**Kick-off: test quadcopter with sensor box**

Our landing-systems group is developing a station on which drones land by themselves. It needs its own test aircraft: a quadcopter that carries a sensor box and that the group can repair between flights. We'll build 12 a year. It is a middle-priced tool: no money for show, but a crash costs us a test week.

**Flight**
- Payload 0.35 kg, housing and support included: a computer and a ranging radio, both 65 x 56 mm with M2.5 holes at 58 x 49 mm, needing 5 V and 4 W. The radio looks ahead and 25 to 40 degrees down, with no metal or landing gear in front of it.
- Hover for 15 minutes on the 22.2 V six-cell packs with XT60 plugs that we already charge. Packs change without tools.
- Propellers are our stock 15 x 5 inch type (4 mm pilot, two M3 screws 12 mm apart), fitted by the group. Thrust is at least twice the weight. Keep 60 mm between propeller discs.
- Satellite position, telemetry and a pilot's radio. The flight controller has a 30.5 mm hole pattern.

**Size and landing**
- Take-off mass up to 3.5 kg.
- Within a 1.15 m circle with propellers, and 430 mm high.
- At least 70 mm free under the payload.
- Touchdown at 0.5 m/s; 40 N sideways on one foot when it drifts.
- Short grass and concrete, dry weather only.

**Safety**
- Ground crew can cut motor power by hand at the aircraft, whatever the flight controller does.

**Making**
We have the usual light-engineering shop and suppliers: welding, moulding, turning, printing in several plastics, casting, sheet metal, milling, extrusions, vacuum forming, anodising and circuit assembly. Carbon laminate is not available to us.

The designer's answer:

**What the propellers and the pad fix**

A 15 inch propeller sweeps 381 mm. With 60 mm between discs, neighbouring motors stand at least 441 mm apart, a diagonal of 624 mm. The 1.15 m circle allows 769 mm. I take 650 mm: motors 460 mm apart, 79 mm between discs, 1,031 mm over the propellers.

At the 3.5 kg limit each rotor carries 3.5 × 9.81 / 4 = 8.6 N in hover and must reach 17.2 N.

**Layout: a clear view ahead**

| Choice | Taken | Rejected | Why it loses |
|---|---|---|---|
| Arms | X | Plus | The front leg would stand straight ahead of the sensor; in the X, the front legs are 228 mm to each side |
| Legs | Under the motors | Under the centre plates | The plates' tips allow a track of about 220 mm, against 456 mm |
| Centre | Two 2 mm plates, 15 mm apart | One 4 mm plate | Same mass, but about 1/50 of the bending stiffness (4³/12 = 5 against 2 × 2 × 8.5² = 289 per mm of width) |
| Pack | 5.5 Ah | 4 Ah | 15 minutes would take 90 Wh, and it holds 89 |
| Cut-off button | On a boom, 500 mm from the centre | On the plates | Its rim would be 13 mm outside a propeller's disc |

The sensor box hangs below the nose, tilted 33 degrees down. The pack hangs behind it, centred 20 mm aft, to balance it. The top stays free for the satellite antenna.

**Rotor drives**

Each rotor sits directly on a bought 4006 outrunner of 380 rpm/V. It gives 60 / (2π × 380) = 0.025 N m/A, so 0.40 N m at its 16 A peak, where the propeller gives 19 N. Hover at 3.5 kg needs about 0.4 × 8.6 / 19 = 0.18 N m, against 0.25 N m rated. No gearbox is needed. The bearings come with the motor.

Four motors at 16 A would draw 64 A, but the XT60 carries 60 A. The flight controller holds that limit, which leaves about 18 N a rotor.

**Landing sizes the arms and legs**

The rubber buffers have 6 N/mm over 10 mm. At 3.5 kg and 0.5 m/s, each leg sees 8.6 + √(8.6² + 6,000 × 0.875 × 0.5²) = 46 N and uses 7.6 mm.

Sideways, 40 N at the floor bends the leg where it enters its socket, 213 mm up. An 8 mm rod has a section modulus of 50.3 mm³, so it sees 40 × 213 / 50.3 = 169 MPa. 6061 (240 MPa) would carry that, but 7075-T6 (about 480 MPa) leaves more for a landing that goes wrong. A 6 mm rod would see 402 MPa and bend three times as far.

The same force twists the arm with 40 × 257 = 10,300 N mm. The 15 × 1.5 mm square tube carries that at 10,300 / (2 × 13.5² × 1.5) = 19 MPa, but the hole for the motor's wires raises it greatly. I keep that hole to 8 mm, enough for a grommet and three bundled wires. I estimate about 155 MPa at its edge, against 240 MPa, still to be tested; a 1 mm wall would see about 215 MPa. Thrust is mild: 19 N × 169 mm / 332 mm³ = 10 MPa at the plates' edge.

**Holding arm, motor and leg with the same screws**

Two bolts and a clamp hold each arm between the plates, so it slides out for repair once the leg socket is off it. At its tip, four M3 × 25 screws hold motor, aluminium mount, arm and nylon leg socket. Aluminium sleeves carry the screws' preload past the nylon. The two sleeves beside the arm are pressed into the socket, which takes out its play.

**Pieces, materials and processes**

At 12 aircraft a year nothing pays for a mould or die. Flat parts are cut from sheet, and hollow shapes are printed. The aluminium pieces we make are anodised black, except the receiver deck and the sensor bracket.

| Pieces | Material | Process | What it asks of the shape |
|---|---|---|---|
| Upper and lower plate, battery tray | 6061-T6, 2 mm | Laser, drill | Flat; clinch nuts give the threads |
| Avionics plate, receiver deck | 6061-T6, 2 mm | Laser | Plain holes |
| Nut blocks | 6061-T6, 6 mm | Laser, drill, tap | Threads through |
| Arms, boom | 6061-T6 tube | Saw, drill in a jig, deburr | Straight holes |
| Legs, braces | 7075-T6 rod | Saw | Plain ends, glued |
| Motor mounts | 6061-T6 | Laser, mill | One straight slot |
| Sleeves, spacers, posts | 6061-T6 bar | Turn | Round |
| Sensor bracket | 5052-H32, 2 mm | Laser, brake | Bends of 2 mm inside radius |
| Canopy, power bay, sensor box, feet, leg sockets, arm inserts, tip plugs, cheeks, button head | PA12 | Powder printing | Open hollows; sockets 0.3 to 0.4 mm wide of their rods |
| Power and payload boards | FR4 | Etch, place, solder | Four screws each |
| Grip and stop pads | EPDM | Cut from sheet | Flat |

**Electronics and leads**

Bought: motors, 30 A speed controllers, flight controller, radios, satellite receiver, compass, antennas, pack, connectors, buffers and screws.

The power board has a 20 A fuse for each motor and two transistors that feed the motors only while a latching button is in. The payload and the avionics are fed ahead of that switch. The button faces out at the end of a 12 × 1 mm square tube, which reaches out to the left between two discs. A break in its lead would stop the motors too, so the lead runs inside the tube. If one of the boom's screws pinched it there, its two cores could touch, and the button would no longer stop the motors. The lead is therefore held aside while those screws go in, and before each flight the crew checks that the speed controllers lose their power when the button is let out.

The flight controller sits on four silicone balls of 0.4 N/mm: √(1,600 / 0.03) / 2π = 37 Hz, about half the rotors' 74 Hz in hover. The compass stands high under the canopy, away from the pack's leads.

The phase wires run inside the arms. The pack's leads leave at the rear and come forward outside the posts, so that it slides out with them.

**Assembly and service**

1. Join the plates with spacers, leaving the upper screws slack.
2. Stack each arm upside down on its motor, thread its wires and solder on their plugs. Slide it in, bolt it and tighten the frame on a flat table.
3. Hold the power bay under the lower plate and drive its screws through the upper plate's 132 mm opening. Screw the boom under the lower plate and plug in its button. Fit speed controllers and radios through the same opening.
4. Add the avionics plate with its load, then the canopy.
5. Glue legs, feet and braces into two skids, and bond them into their sockets.
6. Hang the tray with the sensor box, then slide in the pack.

For service, the canopy and avionics plate lift off on four screws each. A new motor needs its wire plugs unsoldered. A bent leg is changed with its whole skid and two leg sockets, since all are glued. To change an arm, its skid comes down first, on the eight screws of two motors. Each aircraft therefore comes with a spare skid, bonded into its two sockets, a spare arm with its motor and soldered plugs, and a spare boom with its button and lead. The skid fits either side and the arm any corner, with two of its plugs exchanged where the motor must turn the other way.

**Check against the brief**

- **Payload 0.35 kg, 5 V, 4 W:** met on paper. Computer, radio, box and bracket add up to about 0.2 kg, and the payload board gives 5 V × 0.8 A = 4 W for the computer's 3 W and the radio's 1 W. To be weighed.
- **View:** met, 33 degrees down through a plain nylon face.
- **15 minutes:** to be tested. 360 W × 0.25 h = 90 Wh of the pack's 122 Wh. The brief gives no capacity, so the group has yet to confirm that its packs hold 5.5 Ah and are about 132 × 64 × 58 mm.
- **Pack change without tools:** met, with two straps and an XT60.
- **Thrust:** met on paper, with 4 × 18 / 31.4 = 2.3 times the weight at 3.2 kg and 4 × 18 / 34.3 = 2.1 times at 3.5 kg. Both rest on 19 N a propeller, which hasn't been measured. The margin is thin at 3.5 kg, so it is to be tested on a low pack; if it falls short, the aircraft must stay lighter. The boom moves the centre of mass about 7 mm to the left, so the left rotors then give 18.5 N and the right ones 17.5 N.
- **Propeller gap and circle:** met, 79 mm and 1,031 mm.
- **Propeller seat and controller pattern:** met, a 4 mm pilot with two M3 threads 12 mm apart, and a 30.5 mm square.
- **Satellite position and radios:** all three are fitted; reception is to be tested.
- **Height:** met, 381.5 mm to the antenna's top.
- **Room under the payload:** met, 94 mm under the box and about 85 mm under its cable loop.
- **Mass:** adding up the pieces gives 3.1 kg, or 3.2 kg with propellers, inside 3.5 kg. To be weighed.
- **Touchdown at 0.5 m/s:** met on paper if all four feet land together, with 7.6 of 10 mm travel. A tilted landing loads fewer buffers and is to be tested. If two took it all, each would need (17.2 + √(17.2² + 6,000 × 1.75 × 0.5²)) / 6 = 12 mm and bottom out. How far the aircraft's tipping relieves them must be worked out before release; if too little, the buffers must be longer.
- **40 N sideways:** met on paper for leg and arm, and still to be tested first. The leg gives about 9 mm (40 × 213³ / (3 × 71,700 × 201)). With the 46 N upward on that offset, the leg sees (8,520 + 46 × 9) / 50.3 = 178 of its 480 MPa, and the arm's wire hole 155 × (10,300 + 46 × 9) / 10,300 = 161 of 240 MPa. With 6 mm legs, which give 28 mm, and 1 mm walls, the hole would see 215 × (10,300 + 46 × 28) / 10,300 = 242 MPa. The printed socket between leg and arm isn't in these sums; its stress, also under the sleeves' flanges, has to be calculated before release.
- **Dry weather, grass and concrete:** met for dry concrete. Grass is to be tested, since the braces run only 18 mm above the ground. Motors and housings are vented, so rain grounds it.
- **Hand cut-off:** met on paper, also while the propellers turn. The whole frame lies within the ring of discs, so the button stands on a boom. At 500 mm from the centre it is √(230² + 270²) − 190.5 = 164 mm from either disc, and still inside the propellers' circle. The boom swings at about 50 Hz, which the rotors pass on their way to 74 Hz in hover; whether it shakes is to be tested.
- **Repair between flights:** met with the spares that come with each aircraft. Speed controllers and radios come out from above. A bent leg would need a newly glued skid, and a motor new soldering, but the spare skid, arm and boom go on with screws and plugs alone.
- **Cost:** not costed.

Other trade-offs: aluminium makes the frame heavier than laminate would. There is no main fuse, since a blown one would drop the aircraft. The compass lies in the field of the pack's leads, so the flight controller corrects it by the current that it reads on the power board. That correction is set on each aircraft, tied down and run up to hover power.

design.py (build123d, millimetres) builds the pieces and their assembly, and ends with product, the parts list, where each made piece names the folder of its shop programs. Its other words: bodies: what moves as one, the first standing still; joins: how the copies of a body hold; joints: a tree, each at 0 in the pose drawn; cables: drawn only; order: each copy with the way it comes from, and how far; show: about six seconds of the product at work; in_place: wound, tied or threaded where it sits; carries: the load of its use; yearly: how many are made in a year; spec: the ratings, loads, sizes and flows of such a product; drives: what moves each axis; tools: tool points with their payload; balances: it walks, flies, swims or balances. Part 1 of 3:

FILE: design.py
"""X-frame test quadcopter with an underslung sensor box, standing without its propellers. The nose is -y."""

from math import cos, radians, sin, sqrt, tan

from build123d import *


# Fasteners: black stainless screws with thread locker, drawn to 0.6 N m (1000 N) where they bear on metal
M3, M3_CLEAR, M3_CORE, M3_HEAD_ROOM = 3, 3.4, 2.5, 6.2
M25, M25_CLEAR = 2.5, 2.7
INSERT_M3, INSERT_M25, INSERT_LENGTH, INSERT_HOLE = 4, 3.5, 6, 7.5
NUT_FLATS, CLINCH_HOLE, CLINCH_D = 5.5, 4.2, 6.3
SMA, SMA_PITCH, SMA_HOLE, SMA_NUT, SMA_FLAT, SMA_MATE = 6.35, 0.706, 6.6, 1.8, 2.7, 5  # SMA connector, 1/4-36 with one flat; its faces meet 5 inside the plug
JACK_THREAD, JACK_BODY, JACK_WALL, JACK_PAD, JACK_RIB = 12, 8, 4, (11, 18), 2  # nylon walls are thickened behind an antenna, and two ribs keep its jack from turning
LEAD_IN, EDGE_BREAK, PRINT_PLAY = 0.5, 0.3, 0.4
GROMMET_LIP, PLATE_GROMMET, PLATE_GROMMET_BORE, TIE_WIDTH = 1.5, 13, 10, 2.5  # a four-way JST-GH plug, 7.5 across its corners, passes beside another lead
WIRE, CONTACT_GRIP = 2.5, 0.04  # 18 AWG silicone wire; what a sprung contact stands over its socket

# Frame: the shop has no carbon laminate, so plates, arms, legs and braces are designed for black anodised aluminium
SHEET = 2
ARM, ARM_WALL = 15, 1.5
ARM_Z = 250
MOTOR_R = 325
ARM_ROOT, ARM_TIP = 80, 350
ARM_ANGLES = (225, 315, 45, 135)
ARM_BOLTS = (87, 112)
LOWER_Z, UPPER_Z, TOP_Z = ARM_Z - SHEET, ARM_Z + ARM, ARM_Z + ARM + SHEET
WAIST, LOBE_R, LOBE_WIDTH, PLATE_CORNER = 97, 156, 30, 4
CLAMP_R, CLAMP_PITCH, CLAMP_SPAN = 138, 16, 23
CHEEK_LENGTH, CHEEK_WIDTH, CHEEK_KEY = 26, 7.4, (7.6, 3, 1.7)  # the key locates it in the lower plate
BLOCK_LENGTH, BLOCK_WIDTH, BLOCK_THICK, BLOCK_WINDOW, BLOCK_CORNER = 28, 34, 6, (16, 12), 3
SPACER_D, WAIST_SPACER, EDGE_SPACER = 6, 82, (48, 99)
OPENING = 132  # across the flats of the upper plate's opening, through which controllers, radios and power bay are changed
CENTRE_WINDOW, WINDOW_CORNER, SIDE_WINDOW_R, SIDE_WINDOW, SERIAL_HOLE = (54, 48), 7, 71, (10, 56), (40, -24)  # in the lower plate
PLUG_SIDE, PLUG_CAP, PLUG_REACH, PLUG_WINDOW = 11.5, 2, 18, (16, 8)  # the tip plug, bedded in epoxy
ROOT_INSERT_SIDE, ROOT_INSERT_LENGTH, ROOT_CHANNEL, ROOT_FUNNEL, ROOT_LUG = 11.8, 39, (3.2, 8.6), (4, 2.5), 2.5  # a sliding fit
LEAD_HOLE, LEAD_HOLE_R, LEAD_BORE, LEAD_LIP = 8, 300, 6, 1.2  # just wide enough for three wires in a bundle, since the leg twists the tube here
CHANNEL_Y = (ARM - ROOT_CHANNEL[0]) / 2 - ARM_WALL

# Motor mount, leg and foot
MOUNT_D, MOUNT_SEAT, MOUNT_SKIRT, MOUNT_SLOT, MOUNT_RELIEF = 34, 1.5, ARM_WALL, 15.2, 10
SLEEVE_D, SLEEVE_BORE, SLEEVE_HOLE, SLEEVE_LENGTH, SLEEVE_FLANGE, SLEEVE_BREAK = 5, 3.2, 5.2, 18, (6.5, 1), 0.2
SLEEVE_SEAT = 4.97  # reamed: the two sleeves beside the arm are pressed into the leg socket, which then can't rock or rattle
SOCKET_FLOOR, SOCKET_DEPTH, SOCKET_CORNER = 4, 27, 3
SOCKET_TOP, SOCKET_BOTTOM = (-18, 11, 18), (-10.5, 9, 15)  # inboard end, outboard end, width
SOCKET_NOSE, SOCKET_NOSE_D, SOCKET_BORE = 10, (14.4, 12.4), 8.3  # the leg is bonded 35 deep
LEG_D, LEG_INBOARD, LEG_BOTTOM, LEG_TOP = 8, 2.5, 30, 248
BUFFER_D, BUFFER_HEIGHT, BUFFER_WALL, BUFFER_STEM = 18, 15, 2.5, (6, 8)
FOOT_D, FOOT_HEIGHT, FOOT_WING, FOOT_WING_THICK, FOOT_SHOULDER = 12, 70, 27, 5, 50
BRACE_D, BRACE_Z, BRACE_LENGTH, BRACE_BOSS, BRACE_SOCKET = 4, 20, 438, 8, 20
LEG_XY = (MOTOR_R - LEG_INBOARD) / sqrt(2)

# Motor, a 4006 outrunner that is bought complete and balanced; heights from its seat. Its bearings are left out
MOTOR_Z = UPPER_Z + MOUNT_SEAT
MOTOR_PCD = 25  # motor face: four M3 on a 25 circle, 5 deep; the screws go in 4, and end 1.5 under the coils
BASE_D, BASE_FLANGE, BASE_STEP_D, BASE_HEIGHT = 31, 5, 14, 15.4
BASE_RECESS_D, BASE_RECESS, BASE_BORE = 14, 2, 4.05
LEAD_NOTCH, LEAD_NOTCH_R, LEAD_ANGLE = 8.4, 9, 45
STATOR_D, STATOR_BORE, STATOR_Z, STATOR_STACK, STATOR_SLOTS = 40, 12, 7, 6, 18
COIL_R, COIL_WIDTH, COIL_END, TOOTH = (11.5, 18.5), (3.7, 6), 1.5, 2
SPLICE, SPLICE_R, PHASE_PITCH = (2, 7.8), 10.5, 2.6
BELL_D, RING_BORE, RING_Z, RING_HEIGHT, AIR_GAP, POLES = 46, 44, 5.5, 9, 0.3, 24
BELL_RECESS_D, BELL_Z = 41, STATOR_Z + STATOR_STACK
BELL_UNDER, BELL_RIM, BELL_CROWN, HUB_D, HUB_TOP = 15.5, 15.7, 21, 18, 22.5
SPOKES, SPOKE_WIDTH, SPOKE_R, SPOKE_CORNER = 6, 3, (9.6, 20.2), 1.6
PROP_HOLES = 12  # propeller seat: 4 pilot and two M3, 12 apart
SHAFT_D, SHAFT_Z, SHAFT_LENGTH, SHAFT_CLIP = 4, 0.2, 27, (7, 0.6)

# Canopy and what it covers
CANOPY_HALF, CANOPY_HOLLOW, CANOPY_SKIRT, CANOPY_HEIGHT, CANOPY_BEVEL = 70, 8, 8, 59, 3
CANOPY_TOP = (-22, 45, 22)  # from x, to x, half depth
CANOPY_WALL, CANOPY_ROOF, FLANGE, FLANGE_EAR = 2.4, 2, 2, (87, 8)
ANTENNA_D, ANTENNA_HEIGHT, ANTENNA_RECESS = 26, 55, 2.5  # it seats on the jack's face, 0.5 above the roof
SPIDER, SPIDER_SCREW_R, SPIDER_KEY = (27, 78, 20), 72, 4  # avionics plate: waist, lobe radius, lobe width; one screw stands aside, so that it fits one way only
STACK, DAMPER_HOLE = 30.5, 4  # 30.5 board stack
DAMPER_D, DAMPER_HEIGHT, DAMPER_WALL, DAMPER_BULB = 9, 8, 0.6, (6, 2)  # four of 0.4 N/mm tune the 30 g controller to 37 Hz, half the rotors' 74 in hover
CONTROLLER, CONTROLLER_HEIGHT, CONTROLLER_LUG, PORT, PORT_PITCH = 44, 12, 2, (9.2, 4.4), 11  # ports for six-way JST-GH plugs
DECK, DECK_POSTS, DECK_RISE, DECK_NOTCH = (74, 64), (64, 54), 25, (17, 24)
GNSS, GNSS_X = (36, 30, 8), 4
COMPASS, COMPASS_X, COMPASS_HOLES, COMPASS_RISE = (12, 26, 3), 30, 18, 20  # under the roof, at the end that is furthest from the battery's leads
BUTTON_X, BUTTON_D, BUTTON_HOLE = 500, 16, 12.4  # out between two propellers, 164 from either disc
BUTTON_BODY, BUTTON_TAIL = (12, 18), (8, 4)
BUTTON_HEAD, NUT_ROOM = (44, 20, 3), (21, 14.4, 8.5)  # length, side and wall; length, width and height over the axis
BOOM, BOOM_WALL, BOOM_ROOT, BOOM_TIP, BOOM_SCREWS = 12, 1, 62, 473, ((71, 0), (92, 0))
STUB_AT, PILOT_STUB_AT = (-69, -99), (-99, 69)  # the pilot's antenna hangs under a rear lobe
TELEMETRY_STUB, LINK_STUB = (11, 7, 8.5, 7.5, 32), (12, 20, 11.5, 4, 48)  # collar across and long, root, tip, length

# Power
ESC, ESC_R, ESC_SHIFT = (17, 36, 8), 56, 5  # each lies along a side of the opening, with its sockets toward its arm
BULLET_PIN, BULLET_SLEEVE, BULLET_PITCH, BULLET_Z = (3.5, 7), (5, 12), 5.5, 4.5  # 3.5 bullet connectors
RADIO, RECEIVER, RADIO_Y = (33, 21, 8), (18, 12, 5), 36.5  # ahead of the window and behind it
BAY, BAY_HEIGHT, BAY_WALL, BAY_CORNER, BAY_SCREWS = (62, 108), 26, 1.6, 5, (52, 98)
BAY_VENT, BAY_VENTS, BAY_VENT_PITCH = (31, 3), 7, 8
BOSS_D, BOARD_THICK, BOARD_CORNER, BOARD_HOLE = 8, 1.6, 2, 3.2
POWER_BOARD, POWER_HOLES, POWER_RISE = (56, 84), (47, 75), 17
XT30, XT30_BASE, XT30_NOSE, XT30_PITCH, XT30_HOLE, XT30_AT = (5.2, 10.2, 11), 4, (3.8, 8.8, 5), 5, 1.8, (10.5, 12)  # the plugs stand up through the window
BATTERY_PADS, BATTERY_PAD_PITCH, BATTERY_PAD_HOLE = (-13, -29), 12, 3.75
CONTROLLER_SOCKET, PAYLOAD_SOCKET, BUTTON_SOCKET = (19.5, 2), (19.5, -9.5), (19.5, -17.5)  # all in the window
BATTERY_LEAD, PAYLOAD_LEAD = 4, 3
LEAD_SLOT_Y, LEAD_SLOT_PITCH, LEAD_SLOT_Z, LEAD_ANCHOR, SIGNAL_NOTCH = -26, 7, 5, (2, 20), (14, 7)  # where the leads leave the bay
BAY_Z = LOWER_Z - BAY_HEIGHT
POWER_Z = BAY_Z + POWER_RISE
POST_D, POST_LENGTH, POST_X, POST_Y, POST_THREAD, POST_DRILL = 8, 90, 41, (-2, 80), 8, 11
TOMMY_HOLE = 2.5  # a pin through it holds the post while a screw is turned
TRAY_TOP = LOWER_Z - POST_LENGTH
TRAY_Z = TRAY_TOP - SHEET
TRAY_HALF, TRAY_NOSE, TRAY_NOSE_HALF, TRAY_REAR, TRAY_CORNER = 47, -77, 35, 88, 3
TRAY_WAIST, TRAY_EAR = 38, 6
TRAY_WINDOWS, TRAY_WINDOW = (18, 75), (40, 16)
BATTERY, BATTERY_Y, BATTERY_CORNER, PAD = (64, 132, 58), 20, 4, (54, 120, 2)
BATTERY_EXIT_X, BATTERY_LANE_X = -22, -49  # its leads leave the rear end and come forward outside the posts, so that it slides out with them
BALANCE_PLUG, BALANCE_AT = (17.5, 5.5, 7.5), (14, 90, 180)  # JST-XH, seven ways
STRAP_WIDTH, STRAP_THICK, STRAP_Y, STRAP_SLOT = 20, 1.2, (-20, 56), (3, 23)
XT60, XT60_AT, XT60_PITCH = (12, 8, 15.5), (-73, -36, 195), 7.2
SUPPLY_BOARD, SUPPLY_AT, SUPPLY_HOLES, SUPPLY_DROP = (32, 54), (52, -15), (23, 45), 25
LAMPS, LAMP_PITCH, LAMP_HOLE, LAMP_RISE = ((-6, -15), (11.5, 7)), 2.54, 0.9, 2
SUPPLY_IN, SUPPLY_DATA, SUPPLY_OUT = (0, 22.5), (0, 15.5), (0, -23.5)
WING_HOLE = (54, -4)
SUPPLY_Z = TRAY_Z - SUPPLY_DROP - BOARD_THICK

# Sensor box; its own z runs from the back to the face
BOX, BOX_DEPTH, BOX_BACK, BOX_WALL, BOX_CORNER, BOX_TILT = 92, 37, 8, 2, 2, 33
BOX_AT = (0, -81, 153)
BOX_SCREW_X, BOX_SCREW_Y, BOX_SCREW_SEAT, BOX_LIP = (28, 40.5), 40.5, 4, (40, 1, 1.5)  # the lower pair stands inside the payload board, the upper outside the web
BOX_VENT, BOX_VENTS, BOX_VENT_PITCH, BOX_VENT_Y = (14, 2.5), 7, 7, -10
COMPUTER, COMPUTER_HOLES, COMPUTER_Z, HAT_RISE = (65, 56), (58, 49), 10, 12  # Raspberry Pi HAT pattern
LINK_AT, INLET_AT, INLET_HOLE = (0, 26), (-13, 16), 8  # y and z on the -x wall
INLET_TONGUE, LINK_SOCKET = 14, (29, -8)  # the inlet is split between back and shell; the computer's U.FL socket
BRACKET_WIDTH, BRACKET_LIP, LIP_WIDTH, LIP_NECK, BEND_R = 70, 20, 84, 6, 2
BRACKET_HEEL, HEEL_HEIGHT, STOP_PAD = BATTERY_Y - BATTERY[1] / 2 - PAD[2], 16, (54, 11)  # the heel is turned up and padded as the battery's stop
BRACKET_X, BRACKET_WEB_Y, BRACKET_FOOT_Y, BOX_RIB = 18, (19, 34), (-59, -70), 2.4

UP = (Align.CENTER, Align.CENTER, Align.MIN)
DOWN = (Align.CENTER, Align.CENTER, Align.MAX)


# Patterns
def grid(width, depth, x=0, y=0):
    return [(x + i * width / 2, y + j * depth / 2) for j in (-1, 1) for i in (-1, 1)]


def turned(x, y, angle):
    return x * cos(radians(angle)) - y * sin(radians(angle)), x * sin(radians(angle)) + y * cos(radians(angle))


def four_ways(points, start=0):
    return [turned(x, y, start + 90 * k) for k in range(4) for x, y in points]


MOTOR_SCREWS = four_ways([(MOTOR_PCD / 2, 0)])
THROUGH_SLEEVES, SIDE_SLEEVES = MOTOR_SCREWS[::2], MOTOR_SCREWS[1::2]
CLAMP_SCREWS = grid(CLAMP_PITCH, CLAMP_SPAN)
WAIST_SPACERS = four_ways([(WAIST_SPACER, 0)])
EDGE_SPACERS = grid(2 * EDGE_SPACER[0], 2 * EDGE_SPACER[1])
SPIDER_SCREWS = [turned(SPIDER_SCREW_R, SPIDER_KEY * (k == 0), 45 + 90 * k) for k in range(4)]
ARM_NUTS = [turned(r, 0, angle) for angle in ARM_ANGLES for r in ARM_BOLTS]
STUBS = [Pos(*STUB_AT) * Rot(0, 0, 45), Pos(*PILOT_STUB_AT) * Rot(0, 0, -45)]
OUTLET_PLACES = [Pos(i * XT30_AT[0], j * XT30_AT[1]) * Rot(0, 0, 90 - 90 * j) for i, j in ((1, -1), (1, 1), (-1, 1), (-1, -1))]
COMPASS_POSTS = [(COMPASS_X, side * COMPASS_HOLES / 2) for side in (-1, 1)]
BOX_SCREWS = [(side * x, k * BOX_SCREW_Y) for x, k in zip(BOX_SCREW_X, (-1, 1)) for side in (-1, 1)]
BOX_BOSSES = [(x + x / abs(x) * (y > 0), y + y / abs(y)) for x, y in BOX_SCREWS]  # set 1 into the walls
BATTERY_LEADS_Y = [LEAD_SLOT_Y + side * LEAD_SLOT_PITCH / 2 for side in (-1, 1)]
POSTS = [(side * POST_X, y) for y in POST_Y for side in (-1, 1)]
BRACKET_FOOT = [(side * BRACKET_X, y) for y in BRACKET_FOOT_Y for side in (-1, 1)]
BRACKET_WEB = [(side * BRACKET_X, y) for y in BRACKET_WEB_Y for side in (-1, 1)]
FRAME_HOLES = [*four_ways([(CLAMP_R + x, y) for x, y in CLAMP_SCREWS], 45), *WAIST_SPACERS, *EDGE_SPACERS]
BOX_PLACE = Pos(*BOX_AT) * Rot(90 + BOX_TILT, 0, 0)


def star(waist=WAIST, lobe_r=LOBE_R, lobe_width=LOBE_WIDTH):
    """Outline of a plate with four lobes."""
    corners = [p for k in range(4) for p in (turned(waist, 0, 90 * k), turned(lobe_r, -lobe_width / 2, 45 + 90 * k), turned(lobe_r, lobe_width / 2, 45 + 90 * k))]
    with BuildSketch() as outline:
        Polygon(*corners, align=None)
        fillet(outline.vertices(), PLATE_CORNER)
    return outline.sketch


def canopy_ring(x0, x1, half, z, inset=0):
    """A level section of the canopy: four hollow sides and four bevelled corners."""
    slope, x0, x1, half = CANOPY_HOLLOW / CANOPY_HALF, x0 + inset, x1 - inset, half - inset
    b, sag, mid = CANOPY_BEVEL, CANOPY_BEVEL * slope, (x0 + x1) / 2
    front = [(x0 + sag, b - half), (x0 + b, sag - half), (mid, (x1 - mid) * slope - half), (x1 - b, sag - half), (x1 - sag, b - half)]
    corners = [*front, (x1 - half * slope, 0), *[(x, -y) for x, y in reversed(front)], (x0 + half * slope, 0)]
    return Face(Wire.make_polygon([(x, y, z) for x, y in corners]))


def section(*corners):
    """Half a turned section, as radius and height."""
    return Face(Wire.make_polygon([(r, 0, z) for r, z in corners]))


# Frame
def make_upper_plate():
    with BuildPart() as plate:
        extrude(star(), SHEET)
        with BuildSketch() as cuts:
            RegularPolygon(OPENING / 2, 8, major_radius=False, rotation=22.5)
            fillet(cuts.vertices(), PLATE_CORNER)
            with Locations(*FRAME_HOLES, *ARM_NUTS):
                Circle(M3_CLEAR / 2)
            with Locations(*SPIDER_SCREWS):
                Circle(CLINCH_HOLE / 2)
            with Locations(*POSTS[2:]):
                Circle(M3_HEAD_ROOM / 2)  # the way to the rear posts' screws
        extrude(amount=SHEET, mode=Mode.SUBTRACT)
    return plate.part


def make_lower_plate():
    with BuildSketch() as jack_hole:
        Circle(SMA_HOLE / 2)
        split(bisect_by=Plane.YZ.offset((SMA - SMA_HOLE) / 2 - SMA_FLAT))
    with BuildPart() as plate:
        extrude(star(), SHEET)
        with BuildSketch():
            with Locations(*FRAME_HOLES, *POSTS, *grid(*BAY_SCREWS)):
                Circle(M3_CLEAR / 2)
            with Locations(*ARM_NUTS, *BOOM_SCREWS):
                Circle(CLINCH_HOLE / 2)
            with PolarLocations(CLAMP_R, 4, 45), GridLocations(0, CLAMP_SPAN, 1, 2):
                SlotOverall(CHEEK_KEY[0] + PRINT_PLAY, CHEEK_KEY[1] + PRINT_PLAY)
            with Locations(*STUBS):
                add(jack_hole.sketch)
            with Locations((-SIDE_WINDOW_R, 0)):  # the boom is screwed on at the other side
                SlotOverall(SIDE_WINDOW[1], SIDE_WINDOW[0], rotation=90)
            with Locations(SERIAL_HOLE):
                Circle(PLATE_GROMMET / 2)
            RectangleRounded(*CENTRE_WINDOW, WINDOW_CORNER)
        extrude(amount=SHEET, mode=Mode.SUBTRACT)
    return plate.part


ARM_SLEEVES = (MOTOR_R - MOTOR_PCD / 2, MOTOR_R + MOTOR_PCD / 2)
ARM_HOLES = (*ARM_BOLTS, *ARM_SLEEVES)


def make_arm():
    """Square tube along x, measured from the frame's centre."""
    with BuildPart() as arm:
        with BuildSketch(Plane.YZ.offset(ARM_ROOT)):
            RectangleRounded(ARM, ARM, ARM_WALL)
            Rectangle(ARM - 2 * ARM_WALL, ARM - 2 * ARM_WALL, mode=Mode.SUBTRACT)
        extrude(amount=ARM_TIP - ARM_ROOT)
        with Locations(*[(r, 0) for r in ARM_HOLES]):
            Hole(M3_CLEAR / 2)
        with Locations(*[(r, 0) for r in ARM_SLEEVES]):
            Cylinder(SLEEVE_HOLE / 2, ARM, align=DOWN, mode=Mode.SUBTRACT)
        with BuildSketch(Plane.XZ), Locations((LEAD_HOLE_R, 0)):
            Circle(LEAD_HOLE / 2)
        extrude(amount=-ARM, mode=Mode.SUBTRACT)
    return arm.part


def make_root_insert():
    """Backs the tube at the arm bolts, which hold it. It slides in after the motor's wires and their plugs, and takes the wires in its open side.
    Its collar covers the sawn edge, and the collar's lug stops the arm against the clinch nut of the upper plate."""
    floor, end = ARM / 2 - ARM_WALL - ROOT_CHANNEL[0], ROOT_INSERT_LENGTH
    with BuildPart() as insert:
        with BuildSketch(Plane.YZ):
            Rectangle(ROOT_INSERT_SIDE, ROOT_INSERT_SIDE)
        extrude(amount=end)
        chamfer(insert.faces().sort_by(Axis.X)[-1].edges(), LEAD_IN)
        with BuildSketch(Plane.YZ):
            RectangleRounded(ARM, ARM - ARM_WALL, ARM_WALL)
        extrude(amount=-PLUG_CAP)
        with BuildSketch(Plane.YZ), Locations((0, (ARM - ARM_WALL - ROOT_LUG) / 2)):
            Rectangle(ARM - 2 * ARM_WALL, ROOT_LUG)
        extrude(amount=SPIDER_SCREW_R + CLINCH_D / 2 - ARM_ROOT)
        with BuildSketch():
            Polygon((-PLUG_CAP, floor), (end - ROOT_FUNNEL[0], floor), (end, floor - ROOT_FUNNEL[1]), (end, ARM), (-PLUG_CAP, ARM), align=None)
        extrude(amount=ROOT_CHANNEL[1] / 2, both=True, mode=Mode.SUBTRACT)
        with Locations(*[(r - ARM_ROOT, 0) for r in ARM_BOLTS]):
            Hole(M3_CLEAR / 2)
    return insert.part


def make_tip_plug():
    """Caps the arm and backs it at the motor; its origin is on the motor's axis."""
    with BuildPart() as plug:
        with BuildSketch(Plane.YZ.offset(-PLUG_REACH)):
            Rectangle(PLUG_SIDE, PLUG_SIDE)
        extrude(amount=PLUG_REACH + ARM_TIP - MOTOR_R)
        with BuildSketch(Plane.YZ.offset(ARM_TIP - MOTOR_R)):
            RectangleRounded(ARM, ARM, ARM_WALL)
        extrude(amount=PLUG_CAP)
        ends = plug.faces().sort_by(Axis.X)
        chamfer(ends[0].edges() + ends[-1].edges(), LEAD_IN)
        with Locations((-MOTOR_PCD / 2, 0), (MOTOR_PCD / 2, 0)):
            Hole((SLEEVE_D + PRINT_PLAY) / 2)
        with BuildSketch(Plane.XY.offset(-ARM / 2)):
            SlotOverall(*PLUG_WINDOW)
        extrude(amount=ARM, mode=Mode.SUBTRACT)
    return plug.part


def make_arm_cheek():
    with BuildPart() as cheek:
        with BuildSketch():
            RectangleRounded(CHEEK_LENGTH, CHEEK_WIDTH, 2)
        extrude(amount=ARM)
        with BuildSketch():
            SlotOverall(*CHEEK_KEY[:2])
        extrude(amount=-CHEEK_KEY[2])
        chamfer(cheek.faces().sort_by(Axis.Z)[0].edges(), LEAD_IN)
        with GridLocations(CLAMP_PITCH, 0, 2, 1):
            Hole(M3_CLEAR / 2)
    return cheek.part


def make_nut_block():
    with BuildPart() as block:
        with BuildSketch():
            RectangleRounded(BLOCK_LENGTH, BLOCK_WIDTH, BLOCK_CORNER)
            RectangleRounded(*BLOCK_WINDOW, BLOCK_CORNER, mode=Mode.SUBTRACT)
        extrude(amount=BLOCK_THICK)
        with Locations(*CLAMP_SCREWS):
            Hole(M3 / 2)
    return block.part


def make_spacer():
    with BuildPart() as spacer:
        Cylinder(SPACER_D / 2, ARM, align=UP)
        chamfer(spacer.edges().filter_by(GeomType.CIRCLE), EDGE_BREAK)
        Hole(M3 / 2)
    return spacer.part


def make_boom():
    """Square tube along x, measured from the frame's centre. It lies under the lower plate; its screws pass the lower wall and hold the upper one."""
    with BuildPart() as boom:
        with BuildSketch(Plane.YZ.offset(BOOM_ROOT)):
            RectangleRounded(BOOM, BOOM, BOOM_WALL)
            Rectangle(BOOM - 2 * BOOM_WALL, BOOM - 2 * BOOM_WALL, mode=Mode.SUBTRACT)
        extrude(amount=BOOM_TIP - BOOM_ROOT)
        with Locations(*BOOM_SCREWS):
            Hole(M3_CLEAR / 2)
            Cylinder(M3_HEAD_ROOM / 2, BOOM, align=DOWN, mode=Mode.SUBTRACT)
        with Locations((WAIST_SPACER, 0)):
            Hole(M3_HEAD_ROOM / 2)  # room for the spacer's screw
    return boom.part


def make_button_head():
    """Holds the button at the boom's end, facing out; x = 0 is the button's seat. The nut goes in from below, and the side walls keep it from turning."""
    length, side, wall = BUTTON_HEAD
    with BuildPart() as head:
        Box(length, side, side, align=(Align.MAX, Align.CENTER, Align.CENTER))
        chamfer(head.edges(), LEAD_IN)
        with Locations((-wall, 0, NUT_ROOM[2])):
            Box(NUT_ROOM[0], NUT_ROOM[1], side, align=(Align.MAX, Align.CENTER, Align.MAX), mode=Mode.SUBTRACT)
        with Locations((BOOM_TIP - BUTTON_X, 0, 0)):
            Box(length, BOOM + PRINT_PLAY, BOOM + PRINT_PLAY, align=(Align.MAX, Align.CENTER, Align.CENTER), mode=Mode.SUBTRACT)
        with Locations(Plane.YZ):
            Cylinder(BUTTON_HOLE / 2, 2 * wall, mode=Mode.SUBTRACT)
            Cylinder(LEAD_HOLE / 2, 2 * length, mode=Mode.SUBTRACT)
    return head.part


def make_post():
    with BuildPart() as post:
        Cylinder(POST_D / 2, POST_LENGTH, align=UP)
        chamfer(post.edges().filter_by(GeomType.CIRCLE), LEAD_IN)
        point = M3_CORE / 2 / tan(radians(59))
        bore = section((0, 0), (M3 / 2, 0), (M3 / 2, POST_THREAD), (M3_CORE / 2, POST_THREAD), (M3_CORE / 2, POST_DRILL), (0, POST_DRILL + point))
        revolve([bore, bore.mirror(Plane.XY.offset(POST_LENGTH / 2))], mode=Mode.SUBTRACT)
        with Locations(Plane.YZ.shift_origin((0, 0, POST_LENGTH / 2))):
            Hole(TOMMY_HOLE / 2)
    return post.part


# Arm tip and landing gear
def make_motor_mount():
    """Metal seat that straddles the arm and leads the motor's heat into it; z = 0 is the arm's top."""
    with BuildPart() as mount:
        with BuildSketch(Plane.XY.offset(MOUNT_SEAT)):
            Circle(MOUNT_D / 2)
        extrude(amount=-MOUNT_SEAT - MOUNT_SKIRT)
        Box(2 * MOUNT_D, MOUNT_SLOT, ARM, align=DOWN, mode=Mode.SUBTRACT)
        with Locations(*MOTOR_SCREWS):
            Hole(M3_CLEAR / 2)
        Hole(MOUNT_RELIEF / 2)
    return mount.part


def make_screw_sleeve():
    """Takes a motor screw's load past the nylon, to the arm's upper wall or the mount's skirt, and so sets the screw's depth; its flange holds the leg socket."""
    with BuildPart() as sleeve:
        Cylinder(SLEEVE_D / 2, SLEEVE_LENGTH, align=UP)
        chamfer(sleeve.faces().sort_by(Axis.Z)[-1].edges(), SLEEVE_BREAK)
        Cylinder(SLEEVE_FLANGE[0] / 2, SLEEVE_FLANGE[1], align=UP)
        Hole(SLEEVE_BORE / 2)
    return sleeve.part


def make_leg_socket():
    """Cradle round the arm, tapering to a closed socket for the leg; z = 0 is the arm's underside. It stops short of the mount, so that the sleeves seat."""
    mouth = -SOCKET_DEPTH - SOCKET_NOSE
    with BuildPart() as socket:
        with BuildSketch(Plane.XY.offset(-SOCKET_FLOOR)):
            Circle(MOUNT_D / 2)
        extrude(amount=SOCKET_FLOOR + ARM - MOUNT_SKIRT - PRINT_PLAY)
        for z, (x0, x1, width) in ((0, SOCKET_TOP), (-SOCKET_DEPTH, SOCKET_BOTTOM)):
            with BuildSketch(Plane.XY.offset(z)), Locations(((x0 + x1) / 2, 0)):
                RectangleRounded(x1 - x0, width, SOCKET_CORNER)
        loft(ruled=True)
        with Locations((-LEG_INBOARD, 0, -SOCKET_DEPTH)):
            Cone(SOCKET_NOSE_D[1] / 2, SOCKET_NOSE_D[0] / 2, SOCKET_NOSE, align=DOWN)
        Box(2 * MOUNT_D, ARM + PRINT_PLAY, ARM, align=UP, mode=Mode.SUBTRACT)
        chamfer(socket.edges().filter_by(Axis.X).group_by(Axis.Z)[-1], LEAD_IN)
        with Locations(*THROUGH_SLEEVES):
            Hole(SLEEVE_HOLE / 2)
        with Locations(*SIDE_SLEEVES):
            Hole(SLEEVE_SEAT / 2)
        with Locations(*[(x, y, ARM - MOUNT_SKIRT - SLEEVE_LENGTH + SLEEVE_FLANGE[1]) for x, y in MOTOR_SCREWS]):
            Cylinder((SLEEVE_FLANGE[0] + PRINT_PLAY) / 2, -mouth, align=DOWN, mode=Mode.SUBTRACT)
        with Locations((-MOTOR_PCD / 2, 0, -SOCKET_FLOOR)):
            Box(MOUNT_D, SLEEVE_FLANGE[0] + PRINT_PLAY, -mouth, align=(Align.MAX, Align.CENTER, Align.MAX), mode=Mode.SUBTRACT)  # the inboard screw's groove is open to the sloping face
        with Locations((-LEG_INBOARD, 0, mouth)):
            Cylinder(SOCKET_BORE / 2, LEG_TOP - ARM_Z - mouth, align=UP, mode=Mode.SUBTRACT)
            Cone(SOCKET_BORE / 2 + LEAD_IN, SOCKET_BORE / 2, LEAD_IN, align=UP, mode=Mode.SUBTRACT)
    return socket.part


def make_leg():
    with BuildPart() as leg:
        Cylinder(LEG_D / 2, LEG_TOP - LEG_BOTTOM, align=UP)
    return leg.part


def make_brace():
    with BuildPart() as brace:
        Cylinder(BRACE_D / 2, BRACE_LENGTH)
    return brace.part


def make_foot():
    """Both wings have a socket, so that one foot fits every corner."""
    with BuildPart() as foot:
        with Locations((0, 0, BUFFER_HEIGHT)):
            Cylinder(FOOT_D / 2, FOOT_HEIGHT - BUFFER_HEIGHT, align=UP)
        wings = (Plane((0, 0, 0), (-1, 0, 0), (0, 1, 0)), Plane((0, 0, 0), (0, -1, 0), (-1, 0, 0)))
        with BuildSketch(*wings):
            Polygon((0, BRACE_Z - 2), (FOOT_WING - 2, BRACE_Z - 2), (FOOT_WING - 2, FOOT_SHOULDER), (FOOT_D / 3, FOOT_HEIGHT - 1), (0, FOOT_HEIGHT - 1), align=None)
        extrude(amount=FOOT_WING_THICK / 2, both=True)
        mouths = (Plane((-FOOT_WING, 0, BRACE_Z), z_dir=(1, 0, 0)), Plane((0, -FOOT_WING, BRACE_Z), z_dir=(0, 1, 0)))
        with Locations(*mouths):
            Cylinder(BRACE_BOSS / 2, FOOT_WING - 2, align=UP)
            Cylinder((BRACE_D + PRINT_PLAY) / 2, BRACE_SOCKET, align=UP, mode=Mode.SUBTRACT)
            Cone((BRACE_D + PRINT_PLAY) / 2 + LEAD_IN, (BRACE_D + PRINT_PLAY) / 2, LEAD_IN, align=UP, mode=Mode.SUBTRACT)
        with Locations((0, 0, FOOT_HEIGHT)):
            CounterSinkHole((LEG_D + PRINT_PLAY) / 2, (LEG_D + PRINT_PLAY) / 2 + LEAD_IN, FOOT_HEIGHT - LEG_BOTTOM, 90)
        with Locations(Pos(0, 0, BUFFER_HEIGHT) * Rot(180, 0, 0)):
            CounterSinkHole((BUFFER_STEM[0] + PRINT_PLAY) / 2, (BUFFER_STEM[0] + PRINT_PLAY) / 2 + LEAD_IN, BUFFER_STEM[1] + 1, 90)
    return foot.part


# Motor
def make_motor_base():
    step, tube, bore = BASE_STEP_D / 2, STATOR_BORE / 2, BASE_BORE / 2
    with BuildPart() as base:
        revolve(section((BASE_RECESS_D / 2, 0), (BASE_D / 2, 0), (BASE_D / 2, BASE_FLANGE), (step, BASE_FLANGE), (step, STATOR_Z), (tube, STATOR_Z),
                        (tube, BASE_HEIGHT), (bore, BASE_HEIGHT), (bore, BASE_RECESS), (BASE_RECESS_D / 2, BASE_RECESS)))
        with Locations(*MOTOR_SCREWS):
            Hole(M3 / 2)
        with BuildSketch(), PolarLocations(LEAD_NOTCH_R + BASE_D / 4, 4, LEAD_ANGLE):
            RectangleRounded(BASE_D / 2, LEAD_NOTCH, 1)  # one takes the wires, the others let air in
        extrude(amount=BASE_FLANGE, mode=Mode.SUBTRACT)
    return base.part


def bell_windows():
    with BuildSketch() as windows:
        Circle(SPOKE_R[1])
        Circle(SPOKE_R[0], mode=Mode.SUBTRACT)
        with PolarLocations(BELL_D / 4, SPOKES, 180 / SPOKES):
            Rectangle(BELL_D / 2, SPOKE_WIDTH, mode=Mode.SUBTRACT)
        fillet(windows.vertices(), SPOKE_CORNER)
    return windows.sketch


def make_motor_bell():
    ring_top, c = RING_Z + RING_HEIGHT, EDGE_BREAK
    with BuildPart() as bell:
        revolve(section((SHAFT_D / 2, BELL_UNDER), (BELL_RECESS_D / 2, BELL_UNDER), (BELL_RECESS_D / 2, BELL_Z), (RING_BORE / 2, BELL_Z), (RING_BORE / 2, ring_top),
                        (BELL_D / 2, ring_top), (BELL_D / 2, BELL_RIM), (HUB_D / 2, BELL_CROWN), (HUB_D / 2, HUB_TOP - c), (HUB_D / 2 - c, HUB_TOP), (SHAFT_D / 2, HUB_TOP)))
        extrude(bell_windows(), HUB_TOP, mode=Mode.SUBTRACT)
        with GridLocations(PROP_HOLES, 0, 2, 1):
            Hole(M3 / 2)
    return bell.part


def make_motor_shaft():
    """With the clip that keeps the rotor on."""
    with BuildPart() as shaft:
        Cylinder(SHAFT_D / 2, SHAFT_LENGTH, align=UP)
        chamfer(shaft.edges().filter_by(GeomType.CIRCLE), EDGE_BREAK)
        with Locations((0, 0, BASE_RECESS - SHAFT_Z)):
            Cylinder(SHAFT_CLIP[0] / 2, SHAFT_CLIP[1], align=DOWN)
    return shaft.part


def make_stator():
    with BuildPart() as stator:
        with BuildSketch(Plane.XY.offset(STATOR_Z)):
            Circle(STATOR_D / 2)
            Circle(COIL_R[1] + 0.5, mode=Mode.SUBTRACT)
            with PolarLocations(STATOR_D / 2, STATOR_SLOTS, 180 / STATOR_SLOTS):
                Rectangle(4, 1.4, mode=Mode.SUBTRACT)
            with PolarLocations((COIL_R[0] + COIL_R[1]) / 2, STATOR_SLOTS):
                Rectangle(COIL_R[1] - COIL_R[0] + 2, TOOTH)
            Circle(COIL_R[0] - 0.5)
            Circle(STATOR_BORE / 2, mode=Mode.SUBTRACT)
        extrude(amount=STATOR_STACK)
    return stator.part


def make_winding():
    """Eighteen coils, the ring that connects them, and the splice to the three wires."""
    with BuildPart() as coil:
        for r, width in zip(COIL_R, COIL_WIDTH):
            with BuildSketch(Plane.YZ.offset(r)), Locations((0, STATOR_Z + STATOR_STACK / 2)):
                RectangleRounded(width, STATOR_STACK + 2 * COIL_END, 1.4)
        loft(ruled=True)
        with Locations((0, 0, STATOR_Z)):
            Box(STATOR_D, TOOTH, STATOR_STACK, align=UP, mode=Mode.SUBTRACT)
    with BuildPart() as winding:
        with BuildSketch(Plane.XY.offset(STATOR_Z - COIL_END + 0.3)):
            Circle(COIL_R[0] + 0.6)
            Circle(COIL_R[0] - 2, mode=Mode.SUBTRACT)
        extrude(amount=0.9)
        with PolarLocations(0, STATOR_SLOTS):
            add(coil.part)
        with Locations(Rot(0, 0, LEAD_ANGLE) * Pos(SPLICE_R, 0, STATOR_Z - 1)):
            Box(*SPLICE, STATOR_Z - 2, align=DOWN)
    return winding.part


def make_magnet_ring():
    with BuildPart() as ring:
        with BuildSketch(Plane.XY.offset(STATOR_Z)):
            Circle(RING_BORE / 2)
            Circle(STATOR_D / 2 + AIR_GAP, mode=Mode.SUBTRACT)
            with PolarLocations(RING_BORE / 2, POLES):
                Rectangle(5, 1, mode=Mode.SUBTRACT)
        extrude(amount=STATOR_STACK)
        with BuildSketch(Plane.XY.offset(RING_Z)):
            Circle(BELL_D / 2)
            Circle(RING_BORE / 2, mode=Mode.SUBTRACT)
        extrude(amount=RING_HEIGHT)
    return ring.part


# Canopy
def make_canopy():
    foot = (-CANOPY_HALF, CANOPY_HALF, CANOPY_HALF)
    roof = CANOPY_HEIGHT - CANOPY_ROOF
    under_roof = [a + (b - a) * (roof - CANOPY_SKIRT) / (CANOPY_HEIGHT - CANOPY_SKIRT) for a, b in zip(foot, CANOPY_TOP)]
    edge, (ear, ear_half) = CANOPY_HALF + 1, FLANGE_EAR
    with BuildPart() as canopy:
        with BuildSketch():
            Polygon(*four_ways([(edge, CANOPY_BEVEL - edge), (ear, -ear_half), (ear, ear_half), (edge, edge - CANOPY_BEVEL)]), align=None)
        extrude(amount=FLANGE)
        extrude(canopy_ring(*foot, 0), CANOPY_SKIRT, dir=(0, 0, 1))
        loft([canopy_ring(*foot, CANOPY_SKIRT), canopy_ring(*CANOPY_TOP, CANOPY_HEIGHT)], ruled=True)
        extrude(canopy_ring(*foot, 0, CANOPY_WALL), CANOPY_SKIRT, dir=(0, 0, 1), mode=Mode.SUBTRACT)
        loft([canopy_ring(*foot, CANOPY_SKIRT, CANOPY_WALL), canopy_ring(*under_roof, roof, CANOPY_WALL)], ruled=True, mode=Mode.SUBTRACT)
        with Locations(*WAIST_SPACERS):
            Hole(M3_CLEAR / 2)
        with Locations((0, 0, CANOPY_HEIGHT)):
            Cylinder(ANTENNA_D / 2 + 1, JACK_WALL, align=DOWN)
            Hole(SMA_HOLE / 2, JACK_WALL)
        with Locations((0, 0, CANOPY_HEIGHT - JACK_WALL)), GridLocations(0, JACK_BODY + PRINT_PLAY + JACK_RIB, 1, 2):
            Box(JACK_BODY, JACK_RIB, JACK_RIB, align=DOWN)
    return canopy.part


def make_avionics_plate():
    """Bridges the upper plate's opening, and lifts off with all that it carries; the leads rise between its lobes."""
    with BuildPart() as plate:
        extrude(star(*SPIDER), SHEET)
        with Locations(*SPIDER_SCREWS, *grid(*DECK_POSTS)):
            Hole(M3_CLEAR / 2)
        with Locations(*grid(STACK, STACK)):
            Hole(DAMPER_HOLE / 2)
    return plate.part


def make_receiver_deck():
    """Carries the compass and the satellite receiver, which it screens from the flight controller."""
    with BuildPart() as deck:
        with BuildSketch():
            RectangleRounded(*DECK, 5)
            with Locations((-DECK[0] / 2, 0)):
                RectangleRounded(2 * DECK_NOTCH[0], DECK_NOTCH[1], 5, mode=Mode.SUBTRACT)
        extrude(amount=SHEET)
        with Locations(*grid(*DECK_POSTS), *COMPASS_POSTS):
            Hole(M3_CLEAR / 2)
    return deck.part


# Power
def make_power_bay():
    with BuildPart() as bay:
        with BuildSketch():
            RectangleRounded(*BAY, BAY_CORNER)
        extrude(amount=BAY_HEIGHT)
        with BuildSketch(Plane.XY.offset(BAY_WALL)):
            RectangleRounded(BAY[0] - 2 * BAY_WALL, BAY[1] - 2 * BAY_WALL, BAY_CORNER - BAY_WALL)
        extrude(amount=BAY_HEIGHT, mode=Mode.SUBTRACT)
        for holes, height in ((grid(*BAY_SCREWS), BAY_HEIGHT), (grid(*POWER_HOLES), POWER_RISE)):
            with Locations(*[(x, y, height) for x, y in holes]):
                Cylinder(BOSS_D / 2, height, align=DOWN)
                Hole(INSERT_M3 / 2, INSERT_HOLE)
        with Locations((-BAY[0] / 2, LEAD_SLOT_Y)):
            Box(*LEAD_ANCHOR, BAY_HEIGHT, align=(Align.MAX, Align.CENTER, Align.MIN))
        with BuildSketch(Plane.YZ.offset(-BAY[0] / 2)), Locations(*[(y, BAY_HEIGHT) for y in BATTERY_LEADS_Y]):
            SlotCenterToCenter(2 * (BAY_HEIGHT - LEAD_SLOT_Z), BATTERY_LEAD + PRINT_PLAY, rotation=90)
        extrude(amount=LEAD_ANCHOR[0], both=True, mode=Mode.SUBTRACT)
        with BuildSketch(Plane.YZ.offset(BAY[0] / 2)), Locations(((PAYLOAD_SOCKET[1] + BUTTON_SOCKET[1]) / 2, BAY_HEIGHT)):
            RectangleRounded(SIGNAL_NOTCH[0], 2 * SIGNAL_NOTCH[1], 2)
        extrude(amount=-BAY_WALL, mode=Mode.SUBTRACT)
        with BuildSketch(), GridLocations(0, BAY_VENT_PITCH, 1, BAY_VENTS):
            SlotOverall(*BAY_VENT)
        extrude(amount=BAY_WALL, mode=Mode.SUBTRACT)
    return bay.part


def make_power_board():
    with BuildPart() as board:
        with BuildSketch():
            RectangleRounded(*POWER_BOARD, BOARD_CORNER)
        extrude(amount=BOARD_THICK)
        with Locations(*grid(*POWER_HOLES)):
            Hole(BOARD_HOLE / 2)
        with Locations(*OUTLET_PLACES), GridLocations(0, XT30_PITCH, 1, 2):
            Hole(XT30_HOLE / 2)
        with Locations(BATTERY_PADS), GridLocations(0, BATTERY_PAD_PITCH, 1, 2):
            Hole(BATTERY_PAD_HOLE / 2)
    return board.part


def make_payload_board():
    with BuildPart() as board:
        with BuildSketch():
            RectangleRounded(*SUPPLY_BOARD, BOARD_CORNER)
        extrude(amount=BOARD_THICK)
        with Locations(*grid(*SUPPLY_HOLES)):
            Hole(BOARD_HOLE / 2)
        with Locations(*LAMPS), GridLocations(LAMP_PITCH, 0, 2, 1):
            Hole(LAMP_HOLE / 2)
    return board.part


def make_battery_tray():
    wing_x, (wing_front, wing_rear) = SUPPLY_AT[0] + SUPPLY_BOARD[0] / 2, (SUPPLY_AT[1] + k * SUPPLY_BOARD[1] / 2 for k in (-1, 1))
    ear = [(TRAY_WAIST, POST_Y[1] - 2 * TRAY_EAR), (TRAY_HALF, POST_Y[1] - TRAY_EAR), (TRAY_HALF, TRAY_REAR)]
    with BuildPart() as tray:
        with BuildSketch() as outline:
            Polygon((-TRAY_NOSE_HALF, TRAY_NOSE), (TRAY_NOSE_HALF, TRAY_NOSE), (TRAY_NOSE_HALF, wing_front), (wing_x, wing_front), (wing_x, wing_rear),
                    (TRAY_WAIST, wing_rear + TRAY_EAR), *ear, *[(-x, y) for x, y in reversed(ear)], (-TRAY_WAIST, POST_Y[0] + 2 * TRAY_EAR),
                    (-TRAY_HALF, POST_Y[0] + TRAY_EAR), (-TRAY_HALF, POST_Y[0] - TRAY_EAR), align=None)
            fillet(outline.vertices(), TRAY_CORNER)
            with Locations(*[(side * (BATTERY[0] + STRAP_THICK) / 2, y) for y in STRAP_Y for side in (-1, 1)]):
                SlotOverall(STRAP_SLOT[1], STRAP_SLOT[0], rotation=90, mode=Mode.SUBTRACT)
            with Locations(*[(0, y) for y in TRAY_WINDOWS]):
                SlotOverall(*TRAY_WINDOW, mode=Mode.SUBTRACT)
        extrude(amount=SHEET)
        with Locations(*POSTS, *grid(*SUPPLY_HOLES, *SUPPLY_AT)):
            Hole(M3_CLEAR / 2)
        with Locations(*BRACKET_FOOT):
            Hole(CLINCH_HOLE / 2)
        with Locations(WING_HOLE):
            Hole(PLATE_GROMMET / 2)
    return tray.part


def make_grip_pad():
    with BuildPart() as pad:
        with BuildSketch():
            RectangleRounded(*PAD[:2], 4)
        extrude(amount=PAD[2])
    return pad.part


def make_stop_pad():
    with BuildPart() as pad:
        with BuildSketch():
            RectangleRounded(*STOP_PAD, 2)
        extrude(amount=PAD[2])
    return pad.part


# Sensor box
BOX_DOWN = (BOX_AT[2] - TRAY_TOP) / cos(radians(BOX_TILT))
BRACKET_KNEE_Y = BOX_AT[1] + BOX_DOWN * sin(radians(BOX_TILT))  # where the box's back would meet the tray's top
BRACKET_WEB_LENGTH = BOX / 2 + BOX_DOWN


def make_sensor_bracket():
    """Heel, foot, leaning web and stiffening lip; z = 0 is the tray's top."""
    up, back = Vector(*turned(0, 1, BOX_TILT)), Vector(*turned(1, 0, BOX_TILT))
    heel, knee = Vector(BRACKET_HEEL, 0), Vector(BRACKET_KNEE_Y, 0)
    top = knee + up * BRACKET_WEB_LENGTH
    tip = top + back * BRACKET_LIP
    knee_inside, top_inside = knee + Vector(SHEET * tan(radians(90 - BOX_TILT) / 2), SHEET), top + (back - up) * SHEET
    heel_inside, heel_top = heel + Vector(-SHEET, SHEET), heel + Vector(0, HEEL_HEIGHT)
    with BuildPart() as bracket:
        with BuildSketch(Plane.YZ) as profile:
            Polygon(heel, heel_top, heel_top - Vector(SHEET, 0), heel_inside, knee_inside, top_inside, tip - up * SHEET, tip, top, knee, align=None)
            for corners, radius in (((heel, knee, top), BEND_R + SHEET), ((heel_inside, knee_inside, top_inside), BEND_R)):
                for corner in corners:
                    fillet(profile.vertices().sort_by_distance(corner)[0], radius)
        extrude(amount=BRACKET_WIDTH / 2, both=True)
        with Locations(Pos(0, 0, -TRAY_TOP) * BOX_PLACE * Pos(0, (BOX - SHEET) / 2, -LIP_NECK)):
            Box(LIP_WIDTH, SHEET, BRACKET_LIP - LIP_NECK, align=DOWN)
        with Locations(*[(x, y, SHEET) for x, y in BRACKET_FOOT]):
            Hole(M3_CLEAR / 2, SHEET)
        with Locations(Pos(0, 0, -TRAY_TOP) * BOX_PLACE), Locations(*BRACKET_WEB):
            Hole(M3_CLEAR / 2, SHEET)
    return bracket.part


def make_sensor_back():
    """Carries the computer, and its lead in the half hole of a tongue, so that the lead is plugged in before the shell goes on."""
    with BuildPart() as back:
        with BuildSketch():
            RectangleRounded(BOX, BOX, BOX_CORNER)
        extrude(amount=BOX_BACK)
        chamfer(back.faces().sort_by(Axis.Z)[0].edges(), LEAD_IN)
        with BuildSketch(Plane.XY.offset(BOX_WALL)):
            Rectangle(BOX - 2 * BOX_WALL, BOX - 2 * BOX_WALL)
            with Locations(*BOX_BOSSES):
                RectangleRounded(BOSS_D + 3, BOSS_D + 3, 3, mode=Mode.SUBTRACT)
        extrude(amount=BOX_BACK, mode=Mode.SUBTRACT)
        with BuildSketch(Plane.XY.offset(BOX_WALL)), PolarLocations(BOX / 2 - BOX_WALL - (BOX_LIP[1] + PRINT_PLAY) / 2, 4):
            Rectangle(BOX_LIP[1] + PRINT_PLAY, BOX_LIP[0])
        extrude(amount=BOX_BACK - BOX_WALL)
        with BuildSketch(Plane.XY.offset(BOX_BACK)), PolarLocations(BOX / 2 - BOX_WALL - PRINT_PLAY - BOX_LIP[1] / 2, 4):
            Rectangle(BOX_LIP[1], BOX_LIP[0])
        extrude(amount=BOX_LIP[2])
        with BuildSketch(Plane.YZ.offset(-BOX / 2)), Locations(INLET_AT):
            Rectangle(INLET_TONGUE, INLET_AT[1] - BOX_BACK, align=(Align.CENTER, Align.MAX))
            Circle(INLET_HOLE / 2, mode=Mode.SUBTRACT)
        extrude(amount=BOX_WALL)
        with Locations((BOX_WALL - BOX / 2, INLET_AT[0], BOX_BACK)):
            Box(2 * PRINT_PLAY, INLET_TONGUE, BOX_LIP[2], align=UP)
        with BuildSketch(Plane.XY.offset(BOX_WALL)):
            with GridLocations(2 * BRACKET_X, 0, 2, 1):
                Rectangle(BOX_RIB, BOX - BOX_WALL)
            with Locations((0, BRACKET_WEB_Y[0])):
                Rectangle(BOX - BOX_WALL, BOX_RIB)
        extrude(amount=BOX_BACK - BOX_WALL)
        with Locations(*[(x, y, COMPUTER_Z) for x, y in grid(*COMPUTER_HOLES)]):
            Cylinder(BOSS_D / 2 - 0.5, COMPUTER_Z, align=DOWN)
            Hole(INSERT_M25 / 2, INSERT_HOLE)
        with Locations(*BRACKET_WEB):
            Cylinder(BOSS_D / 2, BOX_BACK, align=UP)
            Hole(INSERT_M3 / 2)
        with Locations(*BOX_SCREWS):
            Hole(M3_CLEAR / 2)
            Cylinder(M3_HEAD_ROOM / 2, BOX_SCREW_SEAT, align=UP, mode=Mode.SUBTRACT)
        with BuildSketch(), Locations((0, BOX_VENT_Y)), GridLocations(BOX_VENT_PITCH, 0, BOX_VENTS, 1):
            SlotOverall(*BOX_VENT, rotation=90)
        extrude(amount=BOX_WALL, mode=Mode.SUBTRACT)
    return back.part


def make_sensor_shell():
    """Its plain face is the radio's window."""
    with BuildPart() as shell:
        with BuildSketch(Plane.XY.offset(BOX_BACK)):
            RectangleRounded(BOX, BOX, BOX_CORNER)
        extrude(amount=BOX_DEPTH - BOX_BACK)
        fillet(shell.faces().sort_by(Axis.Z)[-1].edges(), BOX_CORNER - 0.5)
        with BuildSketch(Plane.XY.offset(BOX_BACK)):
            Rectangle(BOX - 2 * BOX_WALL, BOX - 2 * BOX_WALL)
            with Locations(*BOX_BOSSES):
                RectangleRounded(BOSS_D + 2, BOSS_D + 2, 3, mode=Mode.SUBTRACT)
        extrude(amount=BOX_DEPTH - BOX_BACK - BOX_WALL, mode=Mode.SUBTRACT)
        with Locations(*[(x, y, BOX_BACK) for x, y in BOX_SCREWS]):
            Cylinder(INSERT_M3 / 2, INSERT_HOLE, align=UP, mode=Mode.SUBTRACT)
        with BuildSketch(Plane.YZ.offset(-BOX / 2)), Locations((LINK_AT[0], BOX_DEPTH - BOX_WALL)):
            Rectangle(*JACK_PAD, align=(Align.CENTER, Align.MAX))
        extrude(amount=JACK_WALL)
        with BuildSketch(Plane.YZ.offset(JACK_WALL - BOX / 2)), Locations(LINK_AT), GridLocations(0, JACK_BODY + PRINT_PLAY + JACK_RIB, 1, 2):
            Rectangle(JACK_BODY, JACK_RIB)
        extrude(amount=JACK_RIB)
        with BuildSketch(Plane.YZ.offset(-BOX / 2)):
            with Locations(LINK_AT):
                Circle(SMA_HOLE / 2)
            with Locations(INLET_AT):
                Circle(INLET_HOLE / 2)
                Rectangle(INLET_TONGUE + PRINT_PLAY, INLET_AT[1] - BOX_BACK, align=(Align.CENTER, Align.MAX))
        extrude(amount=JACK_WALL, mode=Mode.SUBTRACT)
        with BuildSketch(Plane.XZ.offset(BOX / 2)), Locations((0, (BOX_BACK + BOX_DEPTH) / 2)), GridLocations(BOX_VENT_PITCH, 0, BOX_VENTS, 1):
            SlotOverall(*BOX_VENT, rotation=90)
        extrude(amount=-BOX_WALL, mode=Mode.SUBTRACT)
    return shell.part


# Standard parts
def make_cap_screw(length):
    with BuildPart() as screw:
        Cylinder(2.75, 3, align=UP)
        chamfer(screw.faces().sort_by(Axis.Z)[-1].edges(), 0.3)
        Cylinder(M3 / 2, length, align=DOWN)
        with BuildSketch(Plane.XY.offset(3)):
            RegularPolygon(1.25, 6, major_radius=False)
        extrude(amount=-1.6, mode=Mode.SUBTRACT)
    return screw.part


def make_button_screw(d, length):
    head, height, key = {M3: (5.7, 1.65, 2), M25: (4.7, 1.4, 1.5)}[d]
    with BuildPart() as screw:
        with BuildSketch(Plane.XZ):
            with BuildLine():
                Polyline((0.42 * d, height), (0, height), (0, -length), (d / 2, -length), (d / 2, 0), (head / 2, 0), (head / 2, 0.25))
                RadiusArc((head / 2, 0.25), (0.42 * d, height), -d)
            make_face()
        revolve()
        with BuildSketch(Plane.XY.offset(height)):
            RegularPolygon(key / 2, 6, major_radius=False)
        extrude(amount=-1, mode=Mode.SUBTRACT)
    return screw.part


def make_hexagon(flats, height, bore):
    """Nuts and standoffs."""
    with BuildPart() as nut:
        with BuildSketch():
            RegularPolygon(flats / 2, 6, major_radius=False)
        extrude(amount=height)
        Hole(bore / 2)
    return nut.part


def make_insert(d, outside):
    with BuildPart() as insert:
        Cylinder(outside / 2, INSERT_LENGTH, align=DOWN)
        Hole(d / 2)
    return insert.part


def make_clinch_nut():
    with BuildPart() as nut:
        revolve(section((M3 / 2, -0.9), (CLINCH_HOLE / 2, -0.9), (CLINCH_HOLE / 2, 0), (CLINCH_D / 2, 0), (CLINCH_D / 2, 1.5), (M3 / 2, 1.5)))
    return nut.part

def make_hat_standoff():
    with BuildPart() as standoff:
        with BuildSketch():
            RegularPolygon(2.5, 6, major_radius=False)
        extrude(amount=HAT_RISE)
        Cylinder(M25 / 2, 6, align=DOWN)
        with Locations((0, 0, HAT_RISE)):
            Hole(M25 / 2, 7)
    return standoff.part


def make_damper():
    """A hollow ball whose necks button into the avionics plate and the controller's lugs."""
    neck, bulb, bore, middle = DAMPER_HOLE / 2, DAMPER_BULB[0] / 2, DAMPER_HOLE / 4, DAMPER_HEIGHT / 2
    with BuildPart() as damper:
        with Locations((0, 0, middle)):
            Sphere(DAMPER_D / 2)
            Box(DAMPER_D, DAMPER_D, DAMPER_HEIGHT, mode=Mode.INTERSECT)
        button = section((0, -SHEET - DAMPER_BULB[1]), (neck, -SHEET - DAMPER_BULB[1]), (bulb, -SHEET - 0.6), (bulb, -SHEET), (neck, -SHEET), (neck, 0), (bulb + 0.5, 0), (bulb + 0.5, 0.8), (0, 0.8))
        revolve([button, button.mirror(Plane.XY.offset(middle))])
        with Locations((0, 0, middle)):
            Sphere(DAMPER_D / 2 - DAMPER_WALL, mode=Mode.SUBTRACT)
        Hole(bore)
    return damper.part


def make_foot_buffer():
    """A hollow barrel, open below, on a stem."""
    with BuildPart() as buffer:
        with BuildSketch(Plane.XZ):
            with BuildLine():
                Polyline((FOOT_D / 2, BUFFER_HEIGHT), (BUFFER_STEM[0] / 2, BUFFER_HEIGHT), (BUFFER_STEM[0] / 2, BUFFER_HEIGHT + BUFFER_STEM[1]),
                         (0, BUFFER_HEIGHT + BUFFER_STEM[1]), (0, BUFFER_HEIGHT - BUFFER_WALL), (FOOT_D / 3, BUFFER_HEIGHT - BUFFER_WALL))
                ThreePointArc((FOOT_D / 3, BUFFER_HEIGHT - BUFFER_WALL), (BUFFER_D / 2 - BUFFER_WALL, BUFFER_HEIGHT / 2), (FOOT_D / 3, BUFFER_WALL))
                Polyline((FOOT_D / 3, BUFFER_WALL), (1.5, BUFFER_WALL), (1.5, 0), (FOOT_D / 2, 0))
                ThreePointArc((FOOT_D / 2, 0), (BUFFER_D / 2, BUFFER_HEIGHT / 2), (FOOT_D / 2, BUFFER_HEIGHT))
            make_face()
        revolve()
    return buffer.part


def make_grommet(hole, bore, wall, lap=GROMMET_LIP):
    r, lip, low, high = hole / 2, hole / 2 + lap, -GROMMET_LIP, wall + GROMMET_LIP
    with BuildPart() as grommet:
        revolve(section((bore / 2, low), (lip, low), (lip, 0), (r, 0), (r, wall), (lip, wall), (lip, high), (bore / 2, high)))
    return grommet.part


def make_window_grommet():
    """Edge trim, laid round the window."""
    with BuildPart() as trim:
        for grow, z, height, mode in ((GROMMET_LIP, -GROMMET_LIP, GROMMET_LIP, Mode.ADD), (0, 0, SHEET, Mode.ADD), (GROMMET_LIP, SHEET, GROMMET_LIP, Mode.ADD),
                                      (-2, -GROMMET_LIP, SHEET + 2 * GROMMET_LIP, Mode.SUBTRACT)):
            with BuildSketch(Plane.XY.offset(z)):
                RectangleRounded(CENTRE_WINDOW[0] + 2 * grow, CENTRE_WINDOW[1] + 2 * grow, WINDOW_CORNER + grow)
            extrude(amount=height, mode=mode)
    return trim.part


def make_cable_tie(lead):
    """Drawn tight on a lead just inside a wall, so that a pull stops there."""
    with BuildPart() as tie:
        with BuildSketch(Plane.YZ):
            Circle(lead / 2 + 1)
            with Locations((0, -lead / 2 - 2)):
                RectangleRounded(4.5, 3.6, 0.6)
            Circle(lead / 2, mode=Mode.SUBTRACT)
        extrude(amount=TIE_WIDTH)
    return tie.part


# Bought units
def make_module(length, width, height, corner=2):
    """A sleeved or cased board with its tape; its sockets are left out."""
    with BuildPart() as module:
        with BuildSketch():
            RectangleRounded(length, width, corner)
        extrude(amount=height)
        fillet(module.faces().sort_by(Axis.Z)[-1].edges(), corner / 2)
    return module.part


def make_speed_controller():
    with BuildPart() as controller:
        add(make_module(*ESC))
        with Locations(Plane.XZ.offset(ESC[1] / 2)), Locations((0, BULLET_Z)), GridLocations(BULLET_PITCH, 0, 3, 1):
            Hole(BULLET_PIN[0] / 2, BULLET_PIN[1] + 0.5)
    return controller.part
